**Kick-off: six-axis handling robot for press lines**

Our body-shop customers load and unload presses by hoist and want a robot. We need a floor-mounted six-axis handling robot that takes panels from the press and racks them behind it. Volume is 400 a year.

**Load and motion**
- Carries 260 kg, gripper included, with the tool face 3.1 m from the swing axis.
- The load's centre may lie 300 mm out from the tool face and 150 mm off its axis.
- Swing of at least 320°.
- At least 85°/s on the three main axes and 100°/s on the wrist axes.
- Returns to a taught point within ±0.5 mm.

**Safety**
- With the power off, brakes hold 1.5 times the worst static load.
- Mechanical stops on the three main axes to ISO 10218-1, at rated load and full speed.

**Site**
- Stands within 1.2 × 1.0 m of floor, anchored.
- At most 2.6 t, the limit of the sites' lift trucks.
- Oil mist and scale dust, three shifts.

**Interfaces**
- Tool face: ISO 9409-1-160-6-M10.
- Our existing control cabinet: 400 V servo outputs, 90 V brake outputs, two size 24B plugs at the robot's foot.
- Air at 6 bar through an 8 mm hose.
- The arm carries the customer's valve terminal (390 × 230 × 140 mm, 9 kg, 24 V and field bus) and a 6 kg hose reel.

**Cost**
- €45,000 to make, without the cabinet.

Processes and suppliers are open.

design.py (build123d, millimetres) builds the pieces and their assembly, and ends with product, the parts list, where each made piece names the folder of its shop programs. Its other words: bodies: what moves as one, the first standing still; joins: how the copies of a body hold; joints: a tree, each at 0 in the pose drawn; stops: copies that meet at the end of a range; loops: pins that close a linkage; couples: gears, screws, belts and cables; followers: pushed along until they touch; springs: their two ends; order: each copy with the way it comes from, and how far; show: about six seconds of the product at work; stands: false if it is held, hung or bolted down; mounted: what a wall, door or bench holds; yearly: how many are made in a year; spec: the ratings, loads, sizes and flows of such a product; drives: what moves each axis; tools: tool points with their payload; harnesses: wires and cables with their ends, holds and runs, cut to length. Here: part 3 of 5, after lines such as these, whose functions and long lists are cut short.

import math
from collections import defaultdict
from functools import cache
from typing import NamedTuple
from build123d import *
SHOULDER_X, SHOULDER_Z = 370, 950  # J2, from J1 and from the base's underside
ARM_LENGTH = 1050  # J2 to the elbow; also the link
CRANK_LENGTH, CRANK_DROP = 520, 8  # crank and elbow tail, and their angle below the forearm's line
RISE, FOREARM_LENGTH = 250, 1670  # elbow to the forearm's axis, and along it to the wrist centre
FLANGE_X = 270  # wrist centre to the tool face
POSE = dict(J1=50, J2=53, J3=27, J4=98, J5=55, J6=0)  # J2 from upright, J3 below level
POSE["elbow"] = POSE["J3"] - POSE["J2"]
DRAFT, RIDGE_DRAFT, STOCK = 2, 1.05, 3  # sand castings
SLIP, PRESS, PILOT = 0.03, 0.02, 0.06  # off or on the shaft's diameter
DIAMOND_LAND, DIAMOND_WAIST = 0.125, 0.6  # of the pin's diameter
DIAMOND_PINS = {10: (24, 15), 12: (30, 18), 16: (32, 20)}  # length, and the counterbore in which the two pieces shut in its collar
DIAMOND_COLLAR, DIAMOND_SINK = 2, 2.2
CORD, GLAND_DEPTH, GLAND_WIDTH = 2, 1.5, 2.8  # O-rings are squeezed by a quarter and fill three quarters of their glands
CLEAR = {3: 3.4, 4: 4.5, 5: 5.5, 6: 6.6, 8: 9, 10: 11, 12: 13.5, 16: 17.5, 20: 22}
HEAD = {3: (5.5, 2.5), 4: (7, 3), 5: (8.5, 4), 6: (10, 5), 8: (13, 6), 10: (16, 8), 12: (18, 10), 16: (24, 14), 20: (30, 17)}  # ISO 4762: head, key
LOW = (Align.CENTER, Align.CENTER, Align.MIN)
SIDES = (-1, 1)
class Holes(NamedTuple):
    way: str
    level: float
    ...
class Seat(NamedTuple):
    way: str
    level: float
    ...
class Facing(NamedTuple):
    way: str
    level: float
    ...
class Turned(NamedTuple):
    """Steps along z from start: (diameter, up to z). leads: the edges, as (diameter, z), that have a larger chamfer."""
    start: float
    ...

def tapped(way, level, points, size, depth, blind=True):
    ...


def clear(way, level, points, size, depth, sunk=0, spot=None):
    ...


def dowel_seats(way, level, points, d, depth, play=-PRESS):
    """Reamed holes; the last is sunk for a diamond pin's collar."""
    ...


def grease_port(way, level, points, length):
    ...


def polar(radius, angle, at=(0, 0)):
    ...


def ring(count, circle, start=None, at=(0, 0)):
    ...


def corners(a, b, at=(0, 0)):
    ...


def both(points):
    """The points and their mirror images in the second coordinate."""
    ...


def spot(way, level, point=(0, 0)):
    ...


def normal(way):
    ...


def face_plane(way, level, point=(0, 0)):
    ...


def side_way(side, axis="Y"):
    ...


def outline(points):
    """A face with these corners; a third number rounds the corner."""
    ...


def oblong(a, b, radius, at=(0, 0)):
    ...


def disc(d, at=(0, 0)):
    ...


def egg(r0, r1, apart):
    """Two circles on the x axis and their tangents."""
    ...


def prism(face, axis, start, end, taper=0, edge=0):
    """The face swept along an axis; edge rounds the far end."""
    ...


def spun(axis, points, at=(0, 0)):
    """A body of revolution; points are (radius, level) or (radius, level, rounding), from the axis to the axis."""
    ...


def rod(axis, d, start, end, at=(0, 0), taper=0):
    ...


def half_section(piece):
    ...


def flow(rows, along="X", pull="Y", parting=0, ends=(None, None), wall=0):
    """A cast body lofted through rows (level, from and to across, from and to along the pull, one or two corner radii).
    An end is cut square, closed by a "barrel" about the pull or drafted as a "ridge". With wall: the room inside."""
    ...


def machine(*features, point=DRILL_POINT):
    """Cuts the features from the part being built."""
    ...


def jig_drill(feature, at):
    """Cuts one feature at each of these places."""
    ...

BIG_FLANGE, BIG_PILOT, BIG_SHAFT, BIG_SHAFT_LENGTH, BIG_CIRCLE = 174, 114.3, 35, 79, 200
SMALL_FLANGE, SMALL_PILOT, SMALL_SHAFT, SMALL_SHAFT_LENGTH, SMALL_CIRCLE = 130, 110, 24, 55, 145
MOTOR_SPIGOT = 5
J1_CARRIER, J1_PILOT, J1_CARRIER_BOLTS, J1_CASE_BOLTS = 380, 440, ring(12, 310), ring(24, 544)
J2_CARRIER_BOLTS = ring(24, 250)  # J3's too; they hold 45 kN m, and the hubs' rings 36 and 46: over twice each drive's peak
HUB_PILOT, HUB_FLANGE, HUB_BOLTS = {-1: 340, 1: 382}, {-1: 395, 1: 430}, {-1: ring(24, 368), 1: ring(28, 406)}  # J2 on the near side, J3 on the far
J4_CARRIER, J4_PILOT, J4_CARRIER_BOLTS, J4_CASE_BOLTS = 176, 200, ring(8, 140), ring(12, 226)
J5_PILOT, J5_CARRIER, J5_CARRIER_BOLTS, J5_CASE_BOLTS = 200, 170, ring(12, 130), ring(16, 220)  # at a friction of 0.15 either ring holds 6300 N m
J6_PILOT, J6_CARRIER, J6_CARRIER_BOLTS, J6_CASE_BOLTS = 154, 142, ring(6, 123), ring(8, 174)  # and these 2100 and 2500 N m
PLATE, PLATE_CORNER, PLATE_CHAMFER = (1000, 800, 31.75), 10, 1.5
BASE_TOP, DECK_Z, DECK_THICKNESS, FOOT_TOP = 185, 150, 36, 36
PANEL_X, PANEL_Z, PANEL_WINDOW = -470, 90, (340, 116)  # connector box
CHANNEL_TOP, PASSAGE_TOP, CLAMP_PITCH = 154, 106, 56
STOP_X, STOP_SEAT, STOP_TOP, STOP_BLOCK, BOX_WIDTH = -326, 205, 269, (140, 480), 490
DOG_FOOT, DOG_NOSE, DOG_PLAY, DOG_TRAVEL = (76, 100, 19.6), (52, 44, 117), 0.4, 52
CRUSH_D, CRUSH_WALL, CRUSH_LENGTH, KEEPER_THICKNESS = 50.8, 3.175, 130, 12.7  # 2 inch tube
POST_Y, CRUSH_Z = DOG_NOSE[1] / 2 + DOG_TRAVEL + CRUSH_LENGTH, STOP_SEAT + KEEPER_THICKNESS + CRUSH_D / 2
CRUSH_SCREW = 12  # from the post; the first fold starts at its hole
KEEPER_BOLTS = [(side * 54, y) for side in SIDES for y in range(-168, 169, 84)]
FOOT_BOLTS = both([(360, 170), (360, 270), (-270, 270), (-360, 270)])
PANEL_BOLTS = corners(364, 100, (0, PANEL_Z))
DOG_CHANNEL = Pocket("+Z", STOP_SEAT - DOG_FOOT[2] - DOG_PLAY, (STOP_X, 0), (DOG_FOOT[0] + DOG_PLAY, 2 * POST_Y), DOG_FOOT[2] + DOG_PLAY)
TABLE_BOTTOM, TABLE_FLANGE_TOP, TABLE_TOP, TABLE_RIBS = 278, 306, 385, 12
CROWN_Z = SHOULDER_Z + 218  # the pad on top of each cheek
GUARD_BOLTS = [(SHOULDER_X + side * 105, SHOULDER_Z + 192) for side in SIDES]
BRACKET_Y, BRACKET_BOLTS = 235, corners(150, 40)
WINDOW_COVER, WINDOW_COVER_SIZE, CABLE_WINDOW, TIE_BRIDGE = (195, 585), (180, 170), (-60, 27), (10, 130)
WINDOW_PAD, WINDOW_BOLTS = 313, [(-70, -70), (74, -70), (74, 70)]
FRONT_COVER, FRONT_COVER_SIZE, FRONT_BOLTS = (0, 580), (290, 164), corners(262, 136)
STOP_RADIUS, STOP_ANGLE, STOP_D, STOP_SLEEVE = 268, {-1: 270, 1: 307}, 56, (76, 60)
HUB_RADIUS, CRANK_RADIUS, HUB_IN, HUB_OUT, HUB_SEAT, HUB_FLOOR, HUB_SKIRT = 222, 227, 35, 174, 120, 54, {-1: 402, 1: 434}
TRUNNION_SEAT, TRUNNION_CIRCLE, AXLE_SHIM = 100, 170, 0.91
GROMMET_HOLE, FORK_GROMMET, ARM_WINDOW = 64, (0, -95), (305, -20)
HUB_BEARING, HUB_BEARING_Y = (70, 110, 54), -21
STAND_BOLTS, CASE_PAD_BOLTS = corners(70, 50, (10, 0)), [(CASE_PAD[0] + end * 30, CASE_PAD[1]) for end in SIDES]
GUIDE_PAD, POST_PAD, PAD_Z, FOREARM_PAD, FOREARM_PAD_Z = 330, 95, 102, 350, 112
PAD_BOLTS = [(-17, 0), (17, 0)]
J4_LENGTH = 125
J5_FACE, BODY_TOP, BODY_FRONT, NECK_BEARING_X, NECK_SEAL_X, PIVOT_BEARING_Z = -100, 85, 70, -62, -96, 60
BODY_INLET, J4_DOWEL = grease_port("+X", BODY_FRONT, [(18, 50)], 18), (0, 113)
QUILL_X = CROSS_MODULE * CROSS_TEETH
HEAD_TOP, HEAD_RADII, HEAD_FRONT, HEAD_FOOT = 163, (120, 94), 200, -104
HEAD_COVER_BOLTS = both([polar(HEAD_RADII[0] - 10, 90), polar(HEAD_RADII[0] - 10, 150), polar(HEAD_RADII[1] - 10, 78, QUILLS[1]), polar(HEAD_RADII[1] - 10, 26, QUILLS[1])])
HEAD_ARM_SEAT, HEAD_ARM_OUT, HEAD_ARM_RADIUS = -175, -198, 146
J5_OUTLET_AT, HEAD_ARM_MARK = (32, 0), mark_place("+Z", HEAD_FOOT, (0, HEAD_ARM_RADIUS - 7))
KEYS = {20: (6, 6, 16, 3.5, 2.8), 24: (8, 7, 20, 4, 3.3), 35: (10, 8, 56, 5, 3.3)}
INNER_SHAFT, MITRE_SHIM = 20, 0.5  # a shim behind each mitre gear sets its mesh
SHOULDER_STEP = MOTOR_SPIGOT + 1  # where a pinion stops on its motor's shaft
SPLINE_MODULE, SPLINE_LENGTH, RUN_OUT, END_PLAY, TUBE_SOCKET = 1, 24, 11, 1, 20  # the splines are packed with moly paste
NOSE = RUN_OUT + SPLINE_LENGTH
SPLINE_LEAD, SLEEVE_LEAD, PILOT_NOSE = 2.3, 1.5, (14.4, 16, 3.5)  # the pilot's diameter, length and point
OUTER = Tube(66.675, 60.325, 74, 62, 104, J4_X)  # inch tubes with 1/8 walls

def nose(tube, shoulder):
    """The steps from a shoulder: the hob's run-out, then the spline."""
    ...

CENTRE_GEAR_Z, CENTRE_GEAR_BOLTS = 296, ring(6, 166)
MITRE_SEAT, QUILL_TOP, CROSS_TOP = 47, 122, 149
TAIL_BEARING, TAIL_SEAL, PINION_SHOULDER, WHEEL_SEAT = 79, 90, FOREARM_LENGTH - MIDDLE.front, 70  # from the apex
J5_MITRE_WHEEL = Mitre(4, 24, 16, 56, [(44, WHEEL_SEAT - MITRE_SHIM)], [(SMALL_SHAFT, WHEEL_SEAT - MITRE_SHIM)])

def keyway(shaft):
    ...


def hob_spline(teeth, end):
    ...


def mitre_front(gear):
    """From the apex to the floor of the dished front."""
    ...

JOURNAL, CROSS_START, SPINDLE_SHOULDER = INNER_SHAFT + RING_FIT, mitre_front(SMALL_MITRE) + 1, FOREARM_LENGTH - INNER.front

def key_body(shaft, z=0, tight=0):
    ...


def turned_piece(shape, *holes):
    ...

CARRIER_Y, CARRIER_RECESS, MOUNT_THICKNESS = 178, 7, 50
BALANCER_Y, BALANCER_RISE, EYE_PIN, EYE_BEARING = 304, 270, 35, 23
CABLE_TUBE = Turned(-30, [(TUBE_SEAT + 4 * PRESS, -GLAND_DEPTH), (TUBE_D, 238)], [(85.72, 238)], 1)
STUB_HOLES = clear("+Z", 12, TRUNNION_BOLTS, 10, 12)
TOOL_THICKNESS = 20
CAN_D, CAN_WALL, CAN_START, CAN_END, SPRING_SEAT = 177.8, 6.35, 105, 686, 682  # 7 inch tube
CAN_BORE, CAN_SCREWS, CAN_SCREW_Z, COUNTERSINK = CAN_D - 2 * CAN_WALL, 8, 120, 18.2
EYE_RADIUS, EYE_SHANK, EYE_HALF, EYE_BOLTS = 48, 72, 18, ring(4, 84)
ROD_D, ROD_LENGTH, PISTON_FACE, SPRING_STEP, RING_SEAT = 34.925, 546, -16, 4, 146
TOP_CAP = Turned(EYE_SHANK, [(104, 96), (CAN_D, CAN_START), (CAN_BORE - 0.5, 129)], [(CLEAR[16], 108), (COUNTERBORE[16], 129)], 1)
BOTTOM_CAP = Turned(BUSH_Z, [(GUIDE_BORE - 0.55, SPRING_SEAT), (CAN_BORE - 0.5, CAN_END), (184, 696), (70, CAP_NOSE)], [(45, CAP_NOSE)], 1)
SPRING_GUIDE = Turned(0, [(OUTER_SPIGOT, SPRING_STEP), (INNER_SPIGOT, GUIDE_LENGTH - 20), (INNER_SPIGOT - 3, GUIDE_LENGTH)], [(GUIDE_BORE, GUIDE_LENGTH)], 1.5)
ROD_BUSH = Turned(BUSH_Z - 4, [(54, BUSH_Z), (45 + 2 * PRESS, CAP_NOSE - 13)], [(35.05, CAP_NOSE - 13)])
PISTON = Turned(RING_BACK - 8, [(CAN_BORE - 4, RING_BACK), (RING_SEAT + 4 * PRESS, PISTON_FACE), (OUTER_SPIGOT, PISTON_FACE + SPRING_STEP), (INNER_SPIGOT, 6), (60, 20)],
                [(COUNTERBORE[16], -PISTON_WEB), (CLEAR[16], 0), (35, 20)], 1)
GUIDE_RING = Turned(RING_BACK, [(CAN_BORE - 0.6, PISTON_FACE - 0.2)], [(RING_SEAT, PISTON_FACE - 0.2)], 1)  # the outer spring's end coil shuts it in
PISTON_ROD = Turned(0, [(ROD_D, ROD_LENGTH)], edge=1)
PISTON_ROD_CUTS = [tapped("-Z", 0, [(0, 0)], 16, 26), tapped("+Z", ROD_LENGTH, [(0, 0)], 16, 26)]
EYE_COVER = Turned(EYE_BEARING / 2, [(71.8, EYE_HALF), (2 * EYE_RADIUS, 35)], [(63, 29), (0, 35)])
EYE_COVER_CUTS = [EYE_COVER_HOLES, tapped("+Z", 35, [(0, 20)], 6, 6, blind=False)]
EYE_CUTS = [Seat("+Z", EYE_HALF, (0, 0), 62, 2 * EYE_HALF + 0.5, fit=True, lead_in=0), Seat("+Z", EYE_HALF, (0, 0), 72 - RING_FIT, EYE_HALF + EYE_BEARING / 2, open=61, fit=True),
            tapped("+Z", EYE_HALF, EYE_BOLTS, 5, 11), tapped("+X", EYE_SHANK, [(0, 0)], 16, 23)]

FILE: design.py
BALANCER_SPAN = math.dist((0, BALANCER_RISE), polar(ARM_LENGTH, 90 - POSE["J2"]))
ROD_Z = BALANCER_SPAN - EYE_SHANK - ROD_LENGTH
SPRING_LENGTH = SPRING_SEAT - ROD_Z - PISTON_FACE
# Both springs are ground flat, shot peened and preset. From upright to full lean their shear stress rises by 345 MPa, to 670 and 710, and the pair
# gives 8.8 kN, with 52 mm left between the coils. The outer one is too stout to buckle. They are of opposite hands, so that their coils cannot ride into each other
OUTER_SPRING = dict(wire=15, outer=159, active_coils=14.5, free_length=755, fitted_length=SPRING_LENGTH, hand="right")
INNER_SPRING = dict(wire=11.5, outer=122, active_coils=19, free_length=780, fitted_length=SPRING_LENGTH - 2 * SPRING_STEP, hand="left")
BRACKET_HALF, BRACKET_FOOT, BRACKET_AXIS = 34, 20, SHOULDER_Z + BALANCER_RISE - CROWN_Z
BRACKET_HOLES = clear("+Z", BRACKET_FOOT + 4, BRACKET_BOLTS, 12, BRACKET_FOOT + 4, sunk=4, spot=22)
BRACKET_CUTS = [Facing("-Z", 0, (0, 0), (200, 80)), BRACKET_HOLES, *[Facing(side_way(side), side * BRACKET_HALF, (0, 45), (200, 104)) for side in SIDES],
                Seat("+Y", BRACKET_HALF, (0, BRACKET_AXIS), 36, 2 * BRACKET_HALF + 0.5, fit=True)]
ANCHOR_EYE_Z = BALANCER_Y - BRACKET_Y
ANCHOR_PIN = Turned(1 - BRACKET_HALF, [(36 + 2 * PRESS, BRACKET_HALF), (56, 44), (45, ANCHOR_EYE_Z - EYE_BEARING / 2), (EYE_PIN - PRESS, ANCHOR_EYE_Z + 11)], edge=1)
ANCHOR_PIN_CUTS = [tapped("+Z", ANCHOR_EYE_Z + 11, [(0, 0)], 12, 25), tapped("-Z", 1 - BRACKET_HALF, [(0, 0)], 12, 25)]


def can_screw_places(radius):
    return [Rot(0, 0, (k + 0.5) * 360 / CAN_SCREWS) * face_plane("+X", radius, (0, CAN_SCREW_Z)).location for k in range(CAN_SCREWS)]


@cache
def make_can():
    hole = spun("Z", [(0, 0), (COUNTERSINK / 2, 0), (CLEAR[8] / 2, (CLEAR[8] - COUNTERSINK) / 2), (CLEAR[8] / 2, -10), (0, -10)])
    with BuildPart() as part:
        revolve(half_section(Turned(CAN_START, [(CAN_D, CAN_END)], [(CAN_BORE, CAN_END)], 0)), Axis.Z)
        add([hole.moved(at) for at in can_screw_places(CAN_D / 2)], mode=Mode.SUBTRACT)
    return part.part


CAP_THREAD = tapped("+Z", 0, [(0, 0)], 8, 16)


@cache
def make_top_cap():
    with BuildPart() as part:
        revolve(half_section(TOP_CAP), Axis.Z)
        jig_drill(CAP_THREAD, can_screw_places(TOP_CAP.outside[-1][0] / 2))
    return part.part


@cache
def make_bottom_cap():
    return turned_piece(BOTTOM_CAP)


@cache
def make_rod_bush():
    return turned_piece(ROD_BUSH)


@cache
def make_piston():
    return turned_piece(PISTON)


@cache
def make_spring_guide():
    return turned_piece(SPRING_GUIDE)


@cache
def make_guide_ring():
    return turned_piece(GUIDE_RING)


@cache
def make_piston_rod():
    return turned_piece(PISTON_ROD, *PISTON_ROD_CUTS)


@cache
def make_eye_cover():
    return turned_piece(EYE_COVER, *EYE_COVER_CUTS)


@cache
def make_anchor_pin():
    return turned_piece(ANCHOR_PIN, *ANCHOR_PIN_CUTS)


def eye_outline():
    return outline([(-EYE_RADIUS, -EYE_RADIUS, EYE_RADIUS), (EYE_SHANK, -EYE_RADIUS, 3), (EYE_SHANK, EYE_RADIUS, 3), (-EYE_RADIUS, EYE_RADIUS, EYE_RADIUS)])


@cache
def make_balancer_eye():
    with BuildPart() as part:
        extrude(eye_outline(), EYE_HALF, both=True)
        machine(*EYE_CUTS)
    return part.part


def coil_spring(wire, outer, fitted_length, **_):
    return turned_piece(Turned(0, [(outer, fitted_length)], [(outer - 2 * wire, fitted_length)], 0))


@cache
def make_outer_spring():
    return coil_spring(**OUTER_SPRING)


@cache
def make_inner_spring():
    return coil_spring(**INNER_SPRING)


@cache
def bracket_skin():
    half = BRACKET_HALF + STOCK
    with BuildPart() as skin:
        add(flow([(z, -95, 95, -half, half, 8) for z in (-STOCK - 1, BRACKET_FOOT + 3)], "Z", ends=("ridge", "ridge")))
        add(flow([(z, -r, r, 0.5 - half, half - 0.5, 6) for z, r in ((10, 60), (30, 46), (BRACKET_AXIS, 42))], "Z", ends=(None, "barrel")))
        add([rod("Y", 30, side * half, 0, (0, BRACKET_AXIS), DRAFT) for side in SIDES], mode=Mode.SUBTRACT)
    return skin.part


@cache
def make_balancer_bracket():
    with BuildPart() as part:
        add(bracket_skin())
        machine(*BRACKET_CUTS)
    return part.part


# ================================================================ plate and sheet
class Flange(NamedTuple):
    """Bent from the edge start to end, which has the sheet on its left; the face is drawn flat against that edge."""
    start: tuple
    end: tuple
    angle: float
    face: object


class Sheet(NamedTuple):
    thickness: float
    face: object
    flanges: tuple = ()
    radius: float = 0


def pierced(face, *holes):
    return face.cut(*(disc(feature.d, at) for feature in holes for at in feature.points)).face()


def outward(flange):
    return (Vector(flange.end) - Vector(flange.start)).normalized().cross(Vector(0, 0, 1))


def sheet_piece(sheet, *holes):
    up = Vector(0, 0, sheet.thickness)
    with BuildPart() as part:
        extrude(sheet.face, sheet.thickness, (0, 0, 1))
        for flange in sheet.flanges:
            start, end, sign = Vector(flange.start), Vector(flange.end), math.copysign(1, flange.angle)
            hinge = Axis(start + up * (sign > 0) + Vector(0, 0, sign * sheet.radius), outward(flange).cross(up) * sign)
            revolve(Face(Wire.make_polygon([start, end, end + up, start + up])), hinge, abs(flange.angle))
            add(Solid.extrude(flange.face, up).rotate(hinge, abs(flange.angle)))
        if holes:
            machine(*holes)
    return part.part


THIN, THICK, HEAVY, STOUT = 3.04, 4.76, 6.35, 9.53
GASKET, GASKET_FITTED = 1, 0.8
FLOOR_ANCHORS = clear("+Z", PLATE[2], corners(PLATE[0] - 90, PLATE[1] - 90) + both([(0, PLATE[1] / 2 - 45)]), 20, PLATE[2])
PLATE_CUTS = [tapped("+Z", PLATE[2], FOOT_BOLTS, 20, PLATE[2], blind=False), FLOOR_ANCHORS]
KEEPER_HOLES = clear("+Z", KEEPER_THICKNESS, KEEPER_BOLTS, 12, KEEPER_THICKNESS)
KEEPER_CUTS = [KEEPER_HOLES, tapped("+Z", KEEPER_THICKNESS, both([(0, POST_Y - CRUSH_SCREW)]), 6, KEEPER_THICKNESS, blind=False)]
GUARD_SIZE, GUARD_Z, GUARD_RADIUS = (400, 310, 98), SHOULDER_Z + 138, 6
GUARD_TAB = GUARD_BOLTS[0][1] - GUARD_Z - THICK - GUARD_RADIUS
WINDOW_HOLES, FRONT_HOLES = clear("+Z", THIN, WINDOW_BOLTS, 6, THIN), clear("+Z", HEAVY, FRONT_BOLTS, 6, HEAVY)
FRONT_CLAMP_HOLES = tapped("+Z", HEAVY, [(side * CLAMP_PITCH / 2, 20) for side in SIDES], 6, HEAVY, blind=False)
HEAD_COVER_HOLES, HEAD_COVER_NIPPLE = clear("+Z", HEAVY, HEAD_COVER_BOLTS, 6, HEAVY), tapped("+Z", HEAVY, [(QUILL_X / 2, 50)], 6, HEAVY, blind=False)
PANEL_HOLES = clear("+Z", THICK, [(y, z - PANEL_Z) for y, z in PANEL_BOLTS], 6, THICK)
SOCKETS, SOCKET_CUTOUT, SOCKET_BOLTS = [(-100, 28), (-100, -28)], (108, 35), corners(130, 32)  # size 24B bulkhead housings
BATTERY_AT, BATTERY_BOLTS, BATTERY_LEAD = (78, 0), [(-80, 0), (80, 0)], (-52, 0)
BOARD_AT, BOARD_SIZE, BOARD_HOLES, BOARD_STANDOFF = (105, 0), (70, 50, 1.6), corners(60, 40), 12
AIR_INLET, EARTH_STUD = (-14, 36), (-16, 14)
# The harness's first clamp stands on a bracket of the panel, and comes out of the base with it
STAY_AT, STAY_RADIUS, STAY_CLAMP, STAY_BOLTS = (4, -17), 6, 170, [(-12, 24), (12, 24)]
STAY_THREADS = [tapped("-X", -STAY_RADIUS - THICK, STAY_BOLTS, 6, THICK, blind=False), tapped("+Z", THICK, both([(STAY_CLAMP, CLAMP_PITCH / 2)]), 6, THICK, blind=False)]
STAY_HOLES = clear("+Z", THICK, [(STAY_AT[0] - z, STAY_AT[1] + y) for y, z in STAY_BOLTS], 6, THICK)
CLINCH_HOLES = [Holes("+Z", THICK, [(BOARD_AT[0] + x, y) for x, y in BOARD_HOLES], 4.2, THICK), Holes("+Z", THICK, [EARTH_STUD], 6, THICK)]
PANEL_THREADS = tapped("+Z", THICK, [(x + u, y + v) for x, y in SOCKETS for u, v in SOCKET_BOLTS] + [(BATTERY_AT[0] + u, v) for u, v in BATTERY_BOLTS], 4, THICK, blind=False)
SHELF_AT, SHELF_SIZE, SHELF_POST, BOX_AT, BOX_SIZE = (-180, 0), (590, 310), 100, (-80, 0), (390, 230, 140)
SHELF_HOLES = clear("+Z", HEAVY, STAND_BOLTS, 10, HEAVY)
BOX_BOLTS = corners(340, 260)
SHELF_CLAMP = (-110, 100)
SHELF_THREADS = tapped("+Z", HEAVY, [(BOX_AT[0] + x, y) for x, y in BOX_BOLTS] + [(SHELF_CLAMP[0], SHELF_CLAMP[1] + side * CLAMP_PITCH / 2) for side in SIDES], 6, HEAVY, blind=False)
FOOT_RADIUS, FOOT_SETBACK = 19, 42  # the bent feet of the dress post and the hose guide
FOOT_BEND = STOUT + FOOT_RADIUS
REEL_AT, REEL_BOLTS = (12, 120), ring(4, 140)
REEL_HOLES = clear("-Z", 0, [(REEL_AT[0] + x, REEL_AT[1] + y) for x, y in REEL_BOLTS], 8, STOUT)
HOSE_ANGLE, HOSE_D, HOSE_DROP, HOSE_GUIDE, HOSE_BALL = 20, 40, 118, 455, 345
GUIDE_AT = polar(HOSE_GUIDE, HOSE_ANGLE, polar(HOSE_DROP, HOSE_ANGLE - 90, (REEL_AT[0] + POST_PAD - GUIDE_PAD, REEL_AT[1])))
GUIDE_THREADS = tapped("+Z", STOUT, [polar(side * CLAMP_PITCH / 2, HOSE_ANGLE + 90, GUIDE_AT) for side in SIDES], 6, STOUT, blind=False)


def mounting_plate_sheet():
    return Sheet(PLATE[2], oblong(*PLATE[:2], PLATE_CORNER))


def keeper_sheet():
    """Holds the stop dog down in its channel"""
    return Sheet(KEEPER_THICKNESS, (oblong(STOP_BLOCK[0], 2 * POST_Y - 4, 6) - oblong(DOG_NOSE[0] + 4, 2 * (POST_Y - 2 * CRUSH_SCREW), 4)).face())


def guard_sheet():
    width, length, drop = GUARD_SIZE
    flanges = []
    for x, _ in GUARD_BOLTS:
        a, b = x - SHOULDER_X - 35, x - SHOULDER_X + 35
        tab = outline([(a, 0), (a, -GUARD_TAB - 20, 10), (b, -GUARD_TAB - 20, 10), (b, 0)])
        flanges.append(Flange((a, 0), (b, 0), 90, pierced(tab, clear("+Z", 0, [(x - SHOULDER_X, -GUARD_TAB)], 12, THICK))))
    for side in SIDES:
        x, far = side * width / 2, side * (width / 2 + drop)
        flanges.append(Flange(*[(x, 0), (x, length)][::side], -90, outline([(x, 0), (far, 0, 8), (far, length, 8), (x, length)])))
    return Sheet(THICK, outline(corners(width, length, (0, length / 2))), flanges, GUARD_RADIUS)


def window_cover_sheet():
    with BuildSketch() as sketch:
        add(oblong(*WINDOW_COVER_SIZE, 8))
        add(oblong(120, 70, 34, (-WINDOW_COVER_SIZE[0] / 2 - 40, CABLE_WINDOW[1])), mode=Mode.SUBTRACT)
        x, y = TIE_BRIDGE
        add(oblong(48, 72, 8, (x, y - 30)))
        add(oblong(26, 14, 3, (x, y - 13)), mode=Mode.SUBTRACT)
    return Sheet(THIN, pierced(sketch.sketch.face(), WINDOW_HOLES))


def front_cover_sheet():
    return Sheet(HEAVY, pierced(oblong(*FRONT_COVER_SIZE, 10), FRONT_HOLES))


def head_cover_sheet():
    return Sheet(HEAVY, pierced(egg(*HEAD_RADII, QUILL_X), HEAD_COVER_HOLES))


def head_gasket_sheet():
    return Sheet(GASKET, pierced(egg(*HEAD_RADII, QUILL_X) - egg(HEAD_RADII[0] - 20, HEAD_RADII[1] - 19, QUILL_X), HEAD_COVER_HOLES))


def panel_sheet():
    face = oblong(392, 140, 8).cut(*(oblong(*SOCKET_CUTOUT, 2, at) for at in SOCKETS), disc(16.5, AIR_INLET), disc(16, (BATTERY_AT[0] + BATTERY_LEAD[0], 0)))
    return Sheet(THICK, pierced(face, PANEL_HOLES, STAY_HOLES))


def cable_stay_sheet():
    half = [(0, 22), (STAY_CLAMP - 40, 22, 10), (STAY_CLAMP - 15, 38, 6), (STAY_CLAMP + 15, 38, 6)]
    foot = outline([(0, 22), (-26, 22, 4), (-26, -22, 4), (0, -22)])
    return Sheet(THICK, outline(half + [(p[0], -p[1], *p[2:]) for p in half[::-1]]), [Flange((0, 22), (0, -22), 90, foot)], STAY_RADIUS)


def axle_shim_sheet():
    """Half a ring, picked from a set and slid under a stub axle's flange, so that the elbow's bearings are preloaded when the screws are home"""
    with BuildSketch() as sketch:
        Circle(106)
        Circle(TRUNNION_SEAT / 2 + 1, mode=Mode.SUBTRACT)
        add(outline(corners(220, 120, (0, -54))), mode=Mode.SUBTRACT)
    return Sheet(AXLE_SHIM, pierced(sketch.sketch.face(), STUB_HOLES))


def shelf_sheet():
    a, b, c, d = corners(*SHELF_SIZE, SHELF_AT)
    lips = [Flange(p, q, -90, outline([p, q, (q[0], q[1] + side * 24, 6), (p[0], p[1] + side * 24, 6)])) for side, p, q in ((1, a, b), (-1, c, d))]
    return Sheet(HEAVY, pierced(outline([a, b, c, d]), SHELF_HOLES), lips, 11)


def bent_foot():
    middle = FOOT_RADIUS - FOOT_SETBACK
    face = outline([(-40, 0), (-40, middle - 22, 8), (40, middle - 22, 8), (40, 0)])
    return [Flange((-40, 0), (40, 0), -90, pierced(face, clear("+Z", 0, [(x, middle) for x, _ in PAD_BOLTS], 10, STOUT)))]


def dress_post_sheet():
    with BuildSketch() as sketch:
        add(disc(356, REEL_AT))
        add(disc(312, REEL_AT), mode=Mode.SUBTRACT)
        add(outline(corners(500, 120, (0, -49))), mode=Mode.SUBTRACT)
        add(outline([(-40, 0), (40, 0), (40, 11), (150, 11), (150, 31), (50, 31), (50, 106), (-40, 106), (-40, 136), (-85, 136), (-108, 266, 10), (0, 318, 30),
                     (400, 298, 8), (400, 328, 8), (-160, 360, 10), (-100, 11, 8), (-40, 11)]))
        add(disc(180, REEL_AT))
    return Sheet(STOUT, pierced(sketch.sketch.face(), REEL_HOLES), bent_foot(), FOOT_RADIUS)


def hose_guide_sheet():
    head = [polar(v, HOSE_ANGLE + 90, polar(u, HOSE_ANGLE, GUIDE_AT)) for u, v in ((24, -30), (-24, -14))]
    arm = outline([(-40, 0), (40, 0), (40, 12, 5), (235, 36, 40), *head, (200, 74, 30), (-40, 42, 12)])
    return Sheet(STOUT, (arm + disc(104, GUIDE_AT)).face(), bent_foot(), FOOT_RADIUS)


@cache
def make_mounting_plate():
    with BuildPart() as part:
        add(sheet_piece(mounting_plate_sheet(), *PLATE_CUTS))
        chamfer(part.faces().sort_by(Axis.Z)[-1].outer_wire().edges(), PLATE_CHAMFER)
    return part.part


@cache
def make_stop_keeper():
    return sheet_piece(keeper_sheet(), *KEEPER_CUTS)


@cache
def make_motor_guard():
    return sheet_piece(guard_sheet())


@cache
def make_window_cover():
    return sheet_piece(window_cover_sheet())


@cache
def make_front_cover():
    return sheet_piece(front_cover_sheet(), FRONT_CLAMP_HOLES)


@cache
def make_head_cover():
    return sheet_piece(head_cover_sheet(), HEAD_COVER_NIPPLE)


@cache
def make_head_gasket():
    return sheet_piece(head_gasket_sheet())


@cache
def make_connector_panel():
    return sheet_piece(panel_sheet(), PANEL_THREADS, *CLINCH_HOLES)


@cache
def make_cable_stay():
    return sheet_piece(cable_stay_sheet(), *STAY_THREADS)


@cache
def make_axle_shim():
    return sheet_piece(axle_shim_sheet())


@cache
def make_shelf():
    return sheet_piece(shelf_sheet(), SHELF_THREADS)


@cache
def make_dress_post():
    return sheet_piece(dress_post_sheet())


@cache
def make_hose_guide():
    return sheet_piece(hose_guide_sheet(), GUIDE_THREADS)


SHELF_POST_TUBE = Turned(0, [(25.4, SHELF_POST)], [(12.7, SHELF_POST)], 0)


@cache
def make_shelf_post():
    return turned_piece(SHELF_POST_TUBE)


@cache
def make_battery_board():
    with BuildPart() as part:
        Box(*BOARD_SIZE, align=LOW)
        with Locations(*BOARD_HOLES):
            Hole(1.6)
    return part.part


# ================================================================ bought parts, to their catalogue sizes
@cache
def make_screw(size, length):
    head, key = HEAD[size]
    with BuildPart() as part:
        add(spun("Z", [(0, -length), (size / 2 - 0.5, -length), (size / 2, 0.5 - length), (size / 2, 0), (head / 2, 0), (head / 2, 0.9 * size), (head / 2 - 0.1 * size, size), (0, size)]))
        with BuildSketch(Plane.XY.offset(size)):
            RegularPolygon(key / 2, 6, major_radius=False)
        extrude(amount=-0.55 * size, mode=Mode.SUBTRACT)
    return part.part


@cache
def make_countersunk_screw():
    with BuildPart() as part:
        add(spun("Z", [(0, -20), (3.4, -20), (4, -19.4), (4, -4.96), (8.96, 0), (0, 0)]))
        with BuildSketch():
            RegularPolygon(2.5, 6, major_radius=False)
        extrude(amount=-3.5, mode=Mode.SUBTRACT)
    return part.part


WASHERS = {8: (9, 28, 3), 12: (13.5, 44, 4), 20: (21, 37, 3)}
BEARINGS = {"6004": (20, 42, 12, 70), "7004": (20, 42, 12, 55), "6904": (20, 37, 9, 37), "3914": (70, 100, 23, 480), "6824": (120, 150, 16, 560), "6914": (70, 100, 16, 340), "3010": (50, 80, 23, 380),
            "32010": (50, 80, 20, 370), "32013": (65, 100, 23, 630), "22207": (EYE_PIN, 72, EYE_BEARING, 430), "NNF5014": (*HUB_BEARING, 1850)}  # bore, outside, width, grams
BEARING_KINDS = {"6004": "BEARING", "7004": "angular contact bearing", "3010": "double-row angular contact bearing", "3914": "double-row angular contact bearing",
                 "32010": "tapered roller bearing", "32013": "tapered roller bearing", "22207": "spherical roller bearing",
                 "NNF5014": "sealed double-row full-complement cylindrical roller bearing"}


@cache
def make_washer(size):
    bore, outer, thickness = WASHERS[size]
    return turned_piece(Turned(0, [(outer, thickness)], [(bore, thickness)], 0))


@cache
def make_shim(bore, outer, thickness):
    """Picked from a set, to preload a pair of tapered bearings or to set a mitre gear."""
    return turned_piece(Turned(0, [(outer - 0.1, thickness)], [(bore + 0.1, thickness)], 0))


@cache
def make_o_ring(bore, cord):
    with BuildPart() as part:
        Torus((bore + cord) / 2, cord / 2)
    return part.part


@cache
def make_pin(d, length):
    return turned_piece(Turned(0, [(d, length)], edge=1))


@cache
def make_diamond_pin(d):
    """A round shank, a collar, and above z = 0 a head that is ground for a slide fit and relieved to two lands on the y axis."""
    (length, sink), land, waist = DIAMOND_PINS[d], DIAMOND_LAND * d / 2, DIAMOND_WAIST * d / 2
    collar_top = DIAMOND_COLLAR - DIAMOND_SINK
    with BuildPart() as part:
        add(turned_piece(Turned(-length / 2, [(d, -DIAMOND_SINK), (sink - 1, collar_top), (d - PRESS, length / 2)], edge=0.5)))
        with BuildSketch(Plane.XY.offset(collar_top)):
            add(outline([(land, d / 2), (waist, 0), (land, -d / 2), (d, -d / 2), (d, d / 2)]))
            mirror(about=Plane.YZ)
        extrude(amount=length, mode=Mode.SUBTRACT)
    return part.part


@cache
def make_stud():
    return turned_piece(Turned(-40, [(16, 0)]))


@cache
def make_key(width, height, length):
    with BuildPart() as part:
        add(prism(oblong(width, length, width / 2), "X", 0, height))
    return part.part


def raceways(name):
    bore, outer, _, _ = BEARINGS[name]
    return bore + (outer - bore) / 3, outer - (outer - bore) / 6


@cache
def make_inner_ring(name):
    bore, _, width, _ = BEARINGS[name]
    land, rollers = raceways(name)
    return turned_piece(Turned(0, [(land, width / 4), (rollers, 3 * width / 4)] * (name not in ("6004", "7004")) + [(land, width)], [(bore, width)]))


@cache
def make_ball_cage():
    (land, balls), width = raceways("7004"), BEARINGS["7004"][2]
    return turned_piece(Turned(width / 4, [(balls, 3 * width / 4)], [(land + 0.04, 3 * width / 4)]))


@cache
def make_outer_ring(name):
    bore, outer, width, _ = BEARINGS[name]
    land, (shield, race) = outer - (outer - bore) / 4, (d + 0.04 for d in raceways(name))
    groove = [(shield, width / 4 - 0.02), (race, 3 * width / 4 + 0.02)] * (name != "6004")
    return turned_piece(Turned(0, [(outer, width)], [(land, 1), *groove, (shield, width - 1), (land, width)]))


@cache
def make_lip_seal(shaft, outer, width):
    """Its rim and lip are drawn squeezed, as fitted"""
    r, big = shaft / 2, outer / 2 + PRESS
    with BuildPart() as part:
        revolve(outline([(r, 1), (r + 2, 1), (r + 3, width - 2), (big - 2, width - 2), (big - 2, 0), (big - 0.5, 0), (big, 0.5), (big, width), (r + 1, width), (r, 3)]).moved(Plane.XZ.location), Axis.Z)
    return part.part


@cache
def make_end_cap(d, width):
    return turned_piece(Turned(0, [(d, width)], [(d - 5, width - 2), (0, width)]))


@cache
def make_grease_nipple():
    with BuildPart() as part:
        add(spun("Z", [(0, -5), (3, -5), (3, 0), (2.4, 0), (2.4, 6), (3.25, 7.5), (2, 10), (0, 10)]))
        with BuildSketch():
            RegularPolygon(4, 6, major_radius=False)
        extrude(amount=3)
    return part.part


@cache
def make_grease_plug():
    with BuildPart() as part:
        add(rod("Z", 6, -6, 0))
        with BuildSketch():
            RegularPolygon(1.5, 6, major_radius=False)
        extrude(amount=-3.5, mode=Mode.SUBTRACT)
    return part.part


class Reducer(NamedTuple):
    """Each part: shape, holes, grams."""
    name: str
    ratio: float
    case: tuple
    carrier: tuple
    input: tuple


J1_CASE_FACE, J2_CASE_FACE = TABLE_BOTTOM - DECK_Z, CARRIER_Y - HUB_SEAT
J4_FACE, J5_OUT, J6_OUT = J4_LENGTH + 5, J5_FACE - HEAD_ARM_SEAT, FLANGE_X - TOOL_THICKNESS - HEAD_FRONT
J5_TIP, J6_TIP = J5_FACE + mitre_front(J5_MITRE_WHEEL) + 1, QUILL_X + CROSS_START - HEAD_FRONT
# Each outlet lies at the far end of its reducer from the inlet, and is opened while grease is pumped in
OUTLETS = {"J1": grease_port("-X", -235, [(0, 56)], 25), "J4": grease_port("-X", -116, [(0, 70)], 18),
           "J5": grease_port("+Z", J5_OUT, [J5_OUTLET_AT], J5_OUT + 22), "J6": grease_port("+Z", J6_OUT, [(26, 0)], J6_OUT + 14)}
J4_INLET, J4_CASE_DOWEL = grease_port("+X", 116, [(0, 30)], 18), *dowel_seats("+Z", J4_FACE, [J4_DOWEL[::-1]], 10, 13)


def shoulder_reducer(side, case_grams, carrier_grams):
    """The main bearings of this size bear a tilting moment of 15 kN m, and twice that in a stop; at full reach 8 act on J2's."""
    pilot, neck, collar = HUB_PILOT[side], HUB_PILOT[side] - 42, HUB_PILOT[side] - 20
    return ((Turned(4, [(pilot - 2, 30), (HUB_FLANGE[side], J2_CASE_FACE), (pilot - PILOT, 76), (pilot - 24, 120)], [(neck + 0.2, 10), (collar + 0.2, 70), (neck + 0.2, 116), (30, 120)], 1),
             [clear("-Z", 30, HUB_BOLTS[side], 12, 28), Holes("+Z", 120, ring(6, 170), 70, 4)], case_grams),
            (Turned(0, [(neck, 10.1), (collar, 69.9), (neck, 115)], [(120, CARRIER_RECESS), (60.2, 115)], 1),
             [tapped("-Z", 0, J2_CARRIER_BOLTS, 16, 32), Holes("-Z", CARRIER_RECESS, ring(6, 72), 8, 115 - CARRIER_RECESS)], carrier_grams),
            (Turned(SHOULDER_STEP - MOUNT_THICKNESS, [(60, 115.5)], [(BIG_SHAFT, 31), (CLEAR[12], 41), (24, 115.5)]), [], 1500))


REDUCERS = {
    "J1": Reducer("hollow cycloidal reducer 4900 Nm", -45,
                  (Turned(38, [(470, 100), (570, J1_CASE_FACE), (J1_PILOT - PILOT, 145)], [(J1_CARRIER + 0.1, 50), (420.2, 120), (J1_CARRIER + 0.1, 145)], 1),
                   [tapped("+Z", J1_CASE_FACE, J1_CASE_BOLTS, 12, 28, blind=False), OUTLETS["J1"]], 72000),
                  (Turned(0, [(J1_CARRIER - PILOT, 50.1), (420, 119.9), (J1_CARRIER - PILOT, 133)], [(110, 70), (190.2, 133)], 1), [clear("+Z", 133, J1_CARRIER_BOLTS, 16, 133, sunk=21)], 80000),
                  (Turned(70.2, [(190, CENTRE_GEAR_Z - DECK_Z)], [(108, 140), (120, CENTRE_GEAR_Z - DECK_Z)]), [tapped("+Z", CENTRE_GEAR_Z - DECK_Z, CENTRE_GEAR_BOLTS, 8, 20)], 8000)),
    "J2": Reducer("cycloidal reducer 7000 Nm", -171, *shoulder_reducer(-1, 21000, 54000)),
    "J3": Reducer("cycloidal reducer 9000 Nm", -221, *shoulder_reducer(1, 23000, 71000)),
    "J4": Reducer("sealed hollow cycloidal reducer 1700 Nm", -75,  # two lip seals on its input keep the forearm and the wrist's neck dry
                  (Turned(8, [(232, 85), (246, J4_FACE), (J4_PILOT - PILOT, J4_FACE + 6)], [(J4_CARRIER + 0.1, 20), (196.2, 100), (J4_CARRIER + 0.1, 128.5), (56, J4_FACE + 6)], 1),
                   [tapped("+Z", J4_FACE, J4_CASE_BOLTS, 10, 22), Holes("+Z", J4_FACE + 6, J4_CARRIER_BOLTS, 42, 8), J4_CASE_DOWEL, J4_INLET, OUTLETS["J4"]], 11000),
                  (Turned(0, [(J4_CARRIER - PILOT, 20.1), (196, 99.9), (J4_CARRIER - PILOT, 128)], [(80, 9), (70.2, 50), (76.2, 70), (70.2, 119), (80, 128)], 1),
                   [clear("+Z", 128, J4_CARRIER_BOLTS, 12, 128, sunk=26)], 12000),
                  (Turned(-NOSE, [(nose(OUTER, 0)[1][0], -RUN_OUT), (nose(OUTER, 0)[0][0], 0), (65, 12), (70, 50.1), (76, 69.9), (70, 116), (65, 128)], [(53, 128)],
                          leads={(nose(OUTER, 0)[1][0], -NOSE): SPLINE_LEAD}), [], 1500)),
    "J5": Reducer("cycloidal reducer 1700 Nm", 75,
                  (Turned(-24, [(J5_PILOT - PILOT, 0), (238, 22), (200, 66)], [(J5_CARRIER + 0.1, -12), (184.2, 56), (J5_CARRIER + 0.1, 66)], 1), [clear("+Z", 22, J5_CASE_BOLTS, 8, 22)], 8000),
                  (Turned(-22, [(J5_CARRIER - PILOT, -11.9), (184, 55.9), (J5_CARRIER - PILOT, J5_OUT)], [(36.2, 36), (48.2, 50), (0, J5_OUT)], 1), [tapped("+Z", J5_OUT, J5_CARRIER_BOLTS, 12, 24), OUTLETS["J5"]], 13000),
                  (Turned(J5_TIP, [(SMALL_SHAFT, J5_FACE + WHEEL_SEAT), (36, 36.1), (48, 49.9)]), [tapped("-Z", J5_TIP, [(0, 0)], 8, 20)], 700)),
    "J6": Reducer("cycloidal reducer 780 Nm", 45,
                  (Turned(-15, [(J6_PILOT - PILOT, 0), (190, 18), (156, 44)], [(J6_CARRIER + 0.1, -6), (148.2, 36), (J6_CARRIER + 0.1, 44)], 1), [clear("+Z", 18, J6_CASE_BOLTS, 8, 18)], 3000),
                  (Turned(-14, [(J6_CARRIER - PILOT, -5.9), (148, 35.9), (J6_CARRIER - PILOT, J6_OUT)], [(32.2, 18), (42.2, 30), (0, J6_OUT)], 1), [tapped("+Z", J6_OUT, J6_CARRIER_BOLTS, 10, 20), OUTLETS["J6"]], 6000),
                  (Turned(J6_TIP, [(INNER_SHAFT, QUILL_X + MITRE_SEAT - HEAD_FRONT), (32, 18.1), (42, 29.9)]), [tapped("-Z", J6_TIP, [(0, 0)], 8, 20)], 300)),
}


def input_key(axis):
    """The diameter of a reducer's input shaft, and the middle of its key."""
    shape = REDUCERS[axis].input[0]
    return shape.outside[0][0], (shape.start + shape.outside[0][1]) / 2

@cache
def make_reducer(axis, member):
    shape, holes, _ = getattr(REDUCERS[axis], member)
    with BuildPart() as part:
        add(turned_piece(shape, *holes))
        if member == "input" and not shape.inside:
            add(key_body(*input_key(axis), PRESS), mode=Mode.SUBTRACT)
        elif member == "input" and axis == "J4":
            hob_spline(OUTER.teeth, -RUN_OUT)
        elif member == "input" and shape.inside[0][0] in KEYS:
            add(keyway(shape.inside[0][0]), mode=Mode.SUBTRACT)
    return part.part


class Motor(NamedTuple):
    name: str
    flange: float
    pilot: float
    shaft: float
    shaft_length: float
    length: float
    holes: Holes
    thread: Holes
    power: tuple  # socket: mouth, way out
    encoder: tuple
    grams: tuple
    plug: int  # the power plug's thread


BIG_HOLES = clear("-Z", -18, ring(4, BIG_CIRCLE), 12, 18), tapped("+Z", BIG_SHAFT_LENGTH, [(0, 0)], 12, 25)
MOTORS = {
    "Swing": Motor("AC servo motor 4.5 kW 400 V, 34 Nm, with 90 V brake and absolute encoder", BIG_FLANGE, BIG_PILOT, BIG_SHAFT, BIG_SHAFT_LENGTH, 250,
                   *BIG_HOLES, ((-98, 0, -228), "-X"), ((-74, 0, -277), "-X"), (23000, 7000), 23),
    "Main": Motor("AC servo motor 5 kW 400 V, 53 Nm, 3500 rpm, with 90 V brake 70 Nm and absolute encoder", BIG_FLANGE, BIG_PILOT, BIG_SHAFT, BIG_SHAFT_LENGTH, 320,
                  *BIG_HOLES, ((128, 0, -250), "+X"), ((74, 0, -345), "+X"), (29000, 9000), 40),
    "Wrist": Motor("AC servo motor 2.5 kW 400 V, 14 Nm, with 90 V brake 18 Nm and absolute encoder", SMALL_FLANGE, SMALL_PILOT, SMALL_SHAFT, SMALL_SHAFT_LENGTH, 205,
                   clear("-Z", -14, ring(4, SMALL_CIRCLE), 8, 14), tapped("+Z", SMALL_SHAFT_LENGTH, [(0, 0)], 8, 20), ((22, 0, -257), "-Z"), ((-22, 0, -257), "-Z"), (10500, 3000), 23),
}


def cage_places(motor):
    return 15 - motor.length, -22


@cache
def make_motor_cage():
    return turned_piece(Turned(0, [(SMALL_SHAFT + 28, 10)], [(SMALL_SHAFT + 10.1, 10)]))


@cache
def make_motor(size):
    motor = MOTORS[size]
    half, back = motor.flange / 2, -motor.length
    with BuildPart() as part:
        extrude(oblong(motor.flange, motor.flange, 0.12 * half), -motor.holes.depth)
        with BuildSketch(Plane.XY.offset(-motor.holes.depth)):  # stator, fluted for the screws
            Rectangle(motor.flange - 2, motor.flange - 2)
            with Locations(*corners(motor.flange, motor.flange)):
                Circle(0.42 * half + 4, mode=Mode.SUBTRACT)
        extrude(amount=back + motor.holes.depth + 45)
        with BuildSketch(Plane.XY.offset(back)):  # brake
            RegularPolygon(half - 3, 8, major_radius=False, rotation=22.5)
        extrude(amount=45)
        add(spun("Z", [(0, back), (0.66 * half, back), (0.64 * half, back - 0.62 * half, 6), (0, back - 0.62 * half)]))  # encoder cap
        if motor.power[1] == "+X":
            add(prism(oblong(70, 60, 6, motor.power[0][1:]), "X", half - 5, half + 25, edge=4))
        for (mouth, way), d in ((motor.power, motor.plug + 3), (motor.encoder, 16)):
            with Locations(Plane(mouth, z_dir=-normal(way))):
                Cylinder(d / 2, 22, align=LOW)
        add(turned_piece(Turned(-1, [(motor.pilot - SLIP, MOTOR_SPIGOT)])))
        add(turned_piece(Turned(back + 9.9, [(motor.shaft + 10.1, back + 59.5), (half + 1, -29.9), (motor.shaft + 10.1, MOTOR_SPIGOT)], edge=0)), mode=Mode.SUBTRACT)
        add([rod("Z", motor.shaft + 28.1, z - 0.1, z + 10.1) for z in cage_places(motor)], mode=Mode.SUBTRACT)
        machine(motor.holes)
    return part.part


@cache
def make_rotor(size):
    motor = MOTORS[size]
    with BuildPart() as part:
        add(turned_piece(Turned(10 - motor.length, [(motor.shaft + 10, 60 - motor.length), (motor.flange / 2, -30), (motor.shaft + 10, SHOULDER_STEP), (motor.shaft, motor.shaft_length)]),
                         motor.thread))
        add(key_body(motor.shaft, motor.shaft_length - KEYS[motor.shaft][2] / 2 - 3))
    return part.part


CLAMP_HEIGHT = 50
LOOSE_BUNDLE = 27  # the two clamps that end J1's twist grip the leads with no sleeve
CLAMP_HOLES = clear("+Z", CLAMP_HEIGHT, [(0, side * CLAMP_PITCH / 2) for side in SIDES], 6, CLAMP_HEIGHT, sunk=6)
SOCKET_HEIGHT, SOCKET_HOLES, BATTERY_HOLES = 28, clear("+Z", 5, SOCKET_BOLTS, 4, 5), clear("+Z", 5, BATTERY_BOLTS, 4, 5)
BOX_RAIL, EARTH_NUT, EARTH_WASHER, EARTH_LUG = 10, 5.2, 0.7, 1
BOX_PORTS, REEL_PORT = [(BOX_SIZE[0] / 2 + 14, y, 85) for y in (80, 35, -60)], ((-134, 0, 56), "-X")
BOX_HOLES = clear("+Z", BOX_RAIL, BOX_BOLTS, 6, BOX_RAIL)
REEL_THREADS = tapped("-Z", 0, REEL_BOLTS, 8, 16)


@cache
def make_stop_buffer():
    return turned_piece(Turned(0, [STOP_SLEEVE], [(STOP_D - 1, STOP_SLEEVE[1])], 2))  # stretched over its pin


@cache
def make_cable_bush():
    r = CABLE_TUBE.inside[0][0] / 2 + PRESS
    with BuildPart() as part:
        revolve(outline([(r, -16), (r, 0), (47, 0), (47, 6), (38, 6, 6), (38, -16, 4)]).moved(Plane.XZ.location), Axis.Z)
    return part.part


@cache
def make_arm_buffer():
    return turned_piece(Turned(-15, [(10, 0), (50, 50)], edge=1))


@cache
def make_clamp(bore):
    """The cable runs along x."""
    with BuildPart() as part:
        add(prism(oblong(30, CLAMP_PITCH + 18, 6), "Z", 0, CLAMP_HEIGHT, edge=2))
        add(spun("X", [(0, -15), (bore / 2 + 2, -15), (bore / 2, -12), (bore / 2, 12), (bore / 2 + 2, 15), (0, 15)], (0, CLAMP_HEIGHT / 2)), mode=Mode.SUBTRACT)
        machine(CLAMP_HOLES)
    return part.part


CLIP_HOLE, CLIP_EYE = clear("+Z", 3, [(0, 0)], 8, 3), (-26, 9)


@cache
def make_hose_clip():
    """The hose runs along y."""
    with BuildPart() as part:
        extrude(oblong(38, 18, 3, (-9, 0)), CLIP_HOLE.level)
        add(rod("Y", 17, -10, 10, CLIP_EYE))
        add(rod("Y", 11.8, -10, 10, CLIP_EYE), mode=Mode.SUBTRACT)
        machine(CLIP_HOLE)
    return part.part


@cache
def make_grommet(bore):
    return turned_piece(Turned(-20, [(GROMMET_HOLE + 2, 0), (GROMMET_HOLE + 10, 5)], [(bore, 5)], 1.5))


@cache
def make_bulkhead_socket():
    with BuildPart() as part:
        extrude(oblong(140, 45, 4), 5)
        extrude(oblong(120, 43, 4), SOCKET_HEIGHT)
        extrude(oblong(SOCKET_CUTOUT[0] - 3, SOCKET_CUTOUT[1] - 2, 3), -8)
        add(prism(oblong(111, 36, 2), "Z", SOCKET_HEIGHT - 12, SOCKET_HEIGHT), mode=Mode.SUBTRACT)
        machine(SOCKET_HOLES)
    return part.part


@cache
def make_battery_box():
    with BuildPart() as part:
        extrude(oblong(174, 30, 6), 5)
        extrude(oblong(146, 78, 6), 38)
        add(prism(oblong(150, 82, 8), "Z", 38, 48, edge=3))
        machine(BATTERY_HOLES)
    return part.part


@cache
def make_air_union():
    return turned_piece(Turned(-14, [(16, 0), (22, 8), (16, 20)], [(4, 20)]))


def hexagon_nut(size, flats, height):
    with BuildPart() as part:
        with BuildSketch():
            RegularPolygon(flats / 2, 6, major_radius=False)
            Circle(size / 2, mode=Mode.SUBTRACT)
        extrude(amount=height)
    return part.part


@cache
def make_union_nut():
    return hexagon_nut(16, 22, 5)


@cache
def make_earth_nut():
    return hexagon_nut(6, 10, EARTH_NUT)


@cache
def make_lock_washer():
    return turned_piece(Turned(0, [(11, EARTH_WASHER)], [(6.4, EARTH_WASHER)], 0))


@cache
def make_earth_stud():
    return turned_piece(Turned(0, [(6, 20)], edge=0))


@cache
def make_standoff():
    return turned_piece(Turned(0, [(4.2, BOARD_STANDOFF)], [(3, BOARD_STANDOFF)], 0))


@cache
def make_valve_box():
    length, width, height = BOX_SIZE
    with BuildPart() as part:
        add(prism(oblong(length, width, 8), "Z", BOX_RAIL, BOX_RAIL + height - 20))
        add(prism(oblong(length + 4, width + 4, 10), "Z", BOX_RAIL + height - 20, BOX_RAIL + height, edge=5))
        add([prism(oblong(30, 284, 4, (x, 0)), "Z", 0, BOX_RAIL) for x, _ in BOX_BOLTS[:2]])
        add([rod("X", 18, x - 16, x, (y, z)) for x, y, z in BOX_PORTS])
        for x in (50 - length / 2, length / 2 - 50):  # the lid's latches
            add(prism(oblong(36, 40, 4, (x, height - 36)), "Y", -width / 2, -width / 2 - 4))
            add(prism(oblong(20, 50, 4, (x, height - 24)), "Y", -width / 2, -width / 2 - 10, edge=2))
        machine(BOX_HOLES)
    return part.part


@cache
def make_reel():
    with BuildPart() as part:
        add(spun("Z", [(0, 0), (122, 0), (122, 4), (98, 4), (98, 46), (122, 46), (120, 66, 10), (30, 72), (28, 80), (0, 80)]))
        add(rod("X", 17, -110, REEL_PORT[0][0], REEL_PORT[0][1:]))
        machine(REEL_THREADS)
    return part.part


@cache
def make_reel_coil():
    with BuildPart() as part:
        revolve(disc(HOSE_D, (HOSE_DROP, CLAMP_HEIGHT / 2)).moved(Plane.XZ.location), -Axis.Z, 300)
    return part.part


@cache
def make_reel_hose():
    """The free end, with its wear rings."""
    steps = [step for k in range(4) for step in ((HOSE_D, 150 + 36 * k), (HOSE_D + 9, 176 + 36 * k))]
    return turned_piece(Turned(0, steps + [(HOSE_D, HOSE_GUIDE + 22), (HOSE_D - 4, HOSE_GUIDE + 50)], [(24, HOSE_GUIDE + 50)], 2))


@cache
def make_hose_ball():
    with BuildPart() as part:
        Sphere(58)
        Hole(HOSE_D / 2)
    return part.part


TURRET = Pos(0, 0, PLATE[2])
BASE = TURRET * Rot(0, 0, -POSE["J1"])
J2_FRAME = TURRET * Pos(SHOULDER_X, 0, SHOULDER_Z)
ARM = J2_FRAME * Rot(0, POSE["J2"] - 90, 0)
CRANK = J2_FRAME * Rot(0, POSE["J3"] - CRANK_DROP, 0)
LINK = Pos((CRANK * Pos(-CRANK_LENGTH, 0, 0)).position) * Rot(0, POSE["J2"] - 90, 0)
ELBOW = Pos((ARM * Pos(ARM_LENGTH, 0, 0)).position) * Rot(0, POSE["J3"], 0)
WRIST = ELBOW * Pos(FOREARM_LENGTH, 0, RISE) * Rot(POSE["J4"] - 90, 0, 0)
HEAD_FRAME = WRIST * Rot(0, 0, POSE["J5"])
DOG = BASE * Pos(STOP_X, 0, DOG_CHANNEL.level)

places, pose, bodies, joins = defaultdict(list), {}, defaultdict(list), []


def on(frame, way, level, point=(0, 0), x=None):
    """A place on a face of that frame, with z out of the face."""
    plane = face_plane(way, level, point)
    return frame * Plane(plane.origin, normal(x) if x else plane.x_dir, plane.z_dir).location


def point_of(frame, *xyz):
    return [round(v, 4) for v in (frame * Pos(*xyz)).position]


def way_of(frame, way="+Z"):
    return [round(v, 8) for v in (frame * Pos(normal(way))).position - frame.position]


def put(piece, body, at):
    places[piece].append(at)
    name = f"{piece}-{len(places[piece])}"
    pose[name] = at
    bodies[body].append(name)
    return name


def fit(copies, way, travel, frame=None):
    """A step of the order; the way is the first copy's own unless a frame is given."""
    copies = [copies] if isinstance(copies, str) else list(copies)
    return {"put": copies, "from": way_of(frame or pose[copies[0]], way), "travel": travel}


def bench(name, steps, way, travel, frame):
    return [{"group": name, "steps": steps}, fit("@" + name, way, travel, frame)]


def screws(body, frame, holes, length, travel=0):
    size = next(size for size, d in CLEAR.items() if d == holes.d)
    return fit([put(f"Screw M{size}x{length}", body, on(frame, holes.way, holes.level, p) * Pos(0, 0, -holes.sink[1])) for p in holes.points], "+Z", max(length + 5, travel))


def flange_screws(body, frame, holes, length):
    """Screws that are brought in from the side, between two flanges."""
    names = screws(body, frame, holes, length)["put"]
    return [{"put": [name], "path": [point_of(Rot(*frame.orientation), *move) for move in (normal(holes.way) * (length + 5), spot(holes.way, 0, p))]} for name, p in zip(names, holes.points)]


def end_screw(body, at, size, length):
    """A large washer and a screw into the end of a shaft."""
    return [fit(put(f"Washer M{size}", body, at), "+Z", 20), fit(put(f"Screw M{size}x{length}", body, at * Pos(0, 0, WASHERS[size][2])), "+Z", length + 5)]


def pressed(piece, body, at, into):
    name = put(piece, body, at)
    joins.append([name, into, "press"])
    return name


def bearing(name, at, inner, outer):
    """inner and outer: the ring's body, and the copy that it is tight on, if any."""
    return [pressed(f"Bearing {name} {ring}", body, at, seat) if seat else put(f"Bearing {name} {ring}", body, at) for ring, (body, seat) in (("inner", inner), ("outer", outer))]


def reducer(axis, at, case, carrier, drive, turned):
    return [put(f"{axis} reducer case", case, at), put(f"{axis} reducer carrier", carrier, turned)] + ([put(f"{axis} reducer input", *drive)] if drive else [])


def motor_steps(axis, size, body, at, turn=0, pinion=None, end=None, travel=130):
    """A motor, with its pinion fitted on the bench, and its four screws."""
    shaft, rotor = at * Rot(0, 0, turn), f"{axis} rotor"
    unit = [put(f"{size} motor", body, at), put(f"{size} motor rotor", rotor, shaft)]
    motors[axis] = unit
    carried = {"J4": ("", ""), "J5": (" with J4", " with J4"), "J6": (" with J4", " with J5")}.get(axis, ())
    steps = [{"put": unit + [put("Motor cage", rotor + share, at * Pos(0, 0, z)) for share, z in zip(carried, cage_places(MOTORS[size]))]}]
    if pinion:
        steps += [fit(put(f"{axis} pinion", rotor, shaft), "+Z", 90), *end_screw(rotor, shaft * Pos(0, 0, pinion.blank.inside[0][1]), *end)]
    else:  # the input gear that comes with the reducer
        gear = shaft * Pos(0, 0, MOUNT_THICKNESS)
        steps += [fit(put(f"{axis} reducer input", rotor, gear), "+Z", 90), screws(rotor, gear, clear("+Z", 41, [(0, 0)], 12, 0), 35)]
    return bench(f"{axis} motor", steps, "-Z", travel, at) + [screws(body, at, MOTORS[size].holes, 30 if size == "Wrist" else 35, travel)]


def nipple(body, at):
    return fit(put("Grease nipple", body, at), "+Z", 12)


def plug(body, frame, port):
    return fit(put("Grease plug", body, on(frame, port.way, port.level, port.points[-1])), "+Z", 12)


def o_ring(body, frame, seat, travel=10):
    bore = seat.d if seat.fit else seat.d - 2 * CORD
    return fit(put(f"O-ring {bore:.0f}x{CORD}", body, on(frame, seat.way, seat.level, seat.at) * Pos(0, 0, -GLAND_DEPTH / 2)), "+Z", travel)


def clamp(name, bore, body, at, length=55, way="+Z", travel=10):
    clamps[name] = put(f"Cable clamp {bore}", body, at)
    return [fit(clamps[name], way, travel), screws(body, at, CLAMP_HOLES, length, travel * (way == "+Z"))]


def key(shaft, z, body, at, into):
    width, height, length, depth, _ = KEYS[shaft]
    return pressed(f"Key {width}x{height}x{length}", body, at * Pos(shaft / 2 - depth, 0, z), into)


def dowels(d, length, body, frame, way, face, depth, points, into, collar_out=False):
    """A round pin, or else the spigot on the frame's axis, centres the piece. In the last hole stands a diamond pin, relieved toward that centre.
    Its collar is sunk in the face, or stands out of it into the other piece."""
    centre, at = [spot(way, face, p) for p in [(0, 0), *points]][-2:]
    return fit([*[pressed(f"Dowel {d}x{length}", body, on(frame, way, face, p) * Pos(0, 0, -depth), into) for p in points[:-1]],
                pressed(f"Diamond pin {d}x{DIAMOND_PINS[d][0]}", body, frame * Plane(at, centre - at, normal(way)).offset(DIAMOND_SINK * collar_out).location, into)], "+Z", 25)


def in_mesh(toward, gear, turn, mate):
    """How far the mate is turned, when it lies at that angle from a gear that is turned so."""
    return toward + 180 + 180 / mate.teeth + (toward - turn) * gear.teeth / mate.teeth


motors, clamps = {}, {}
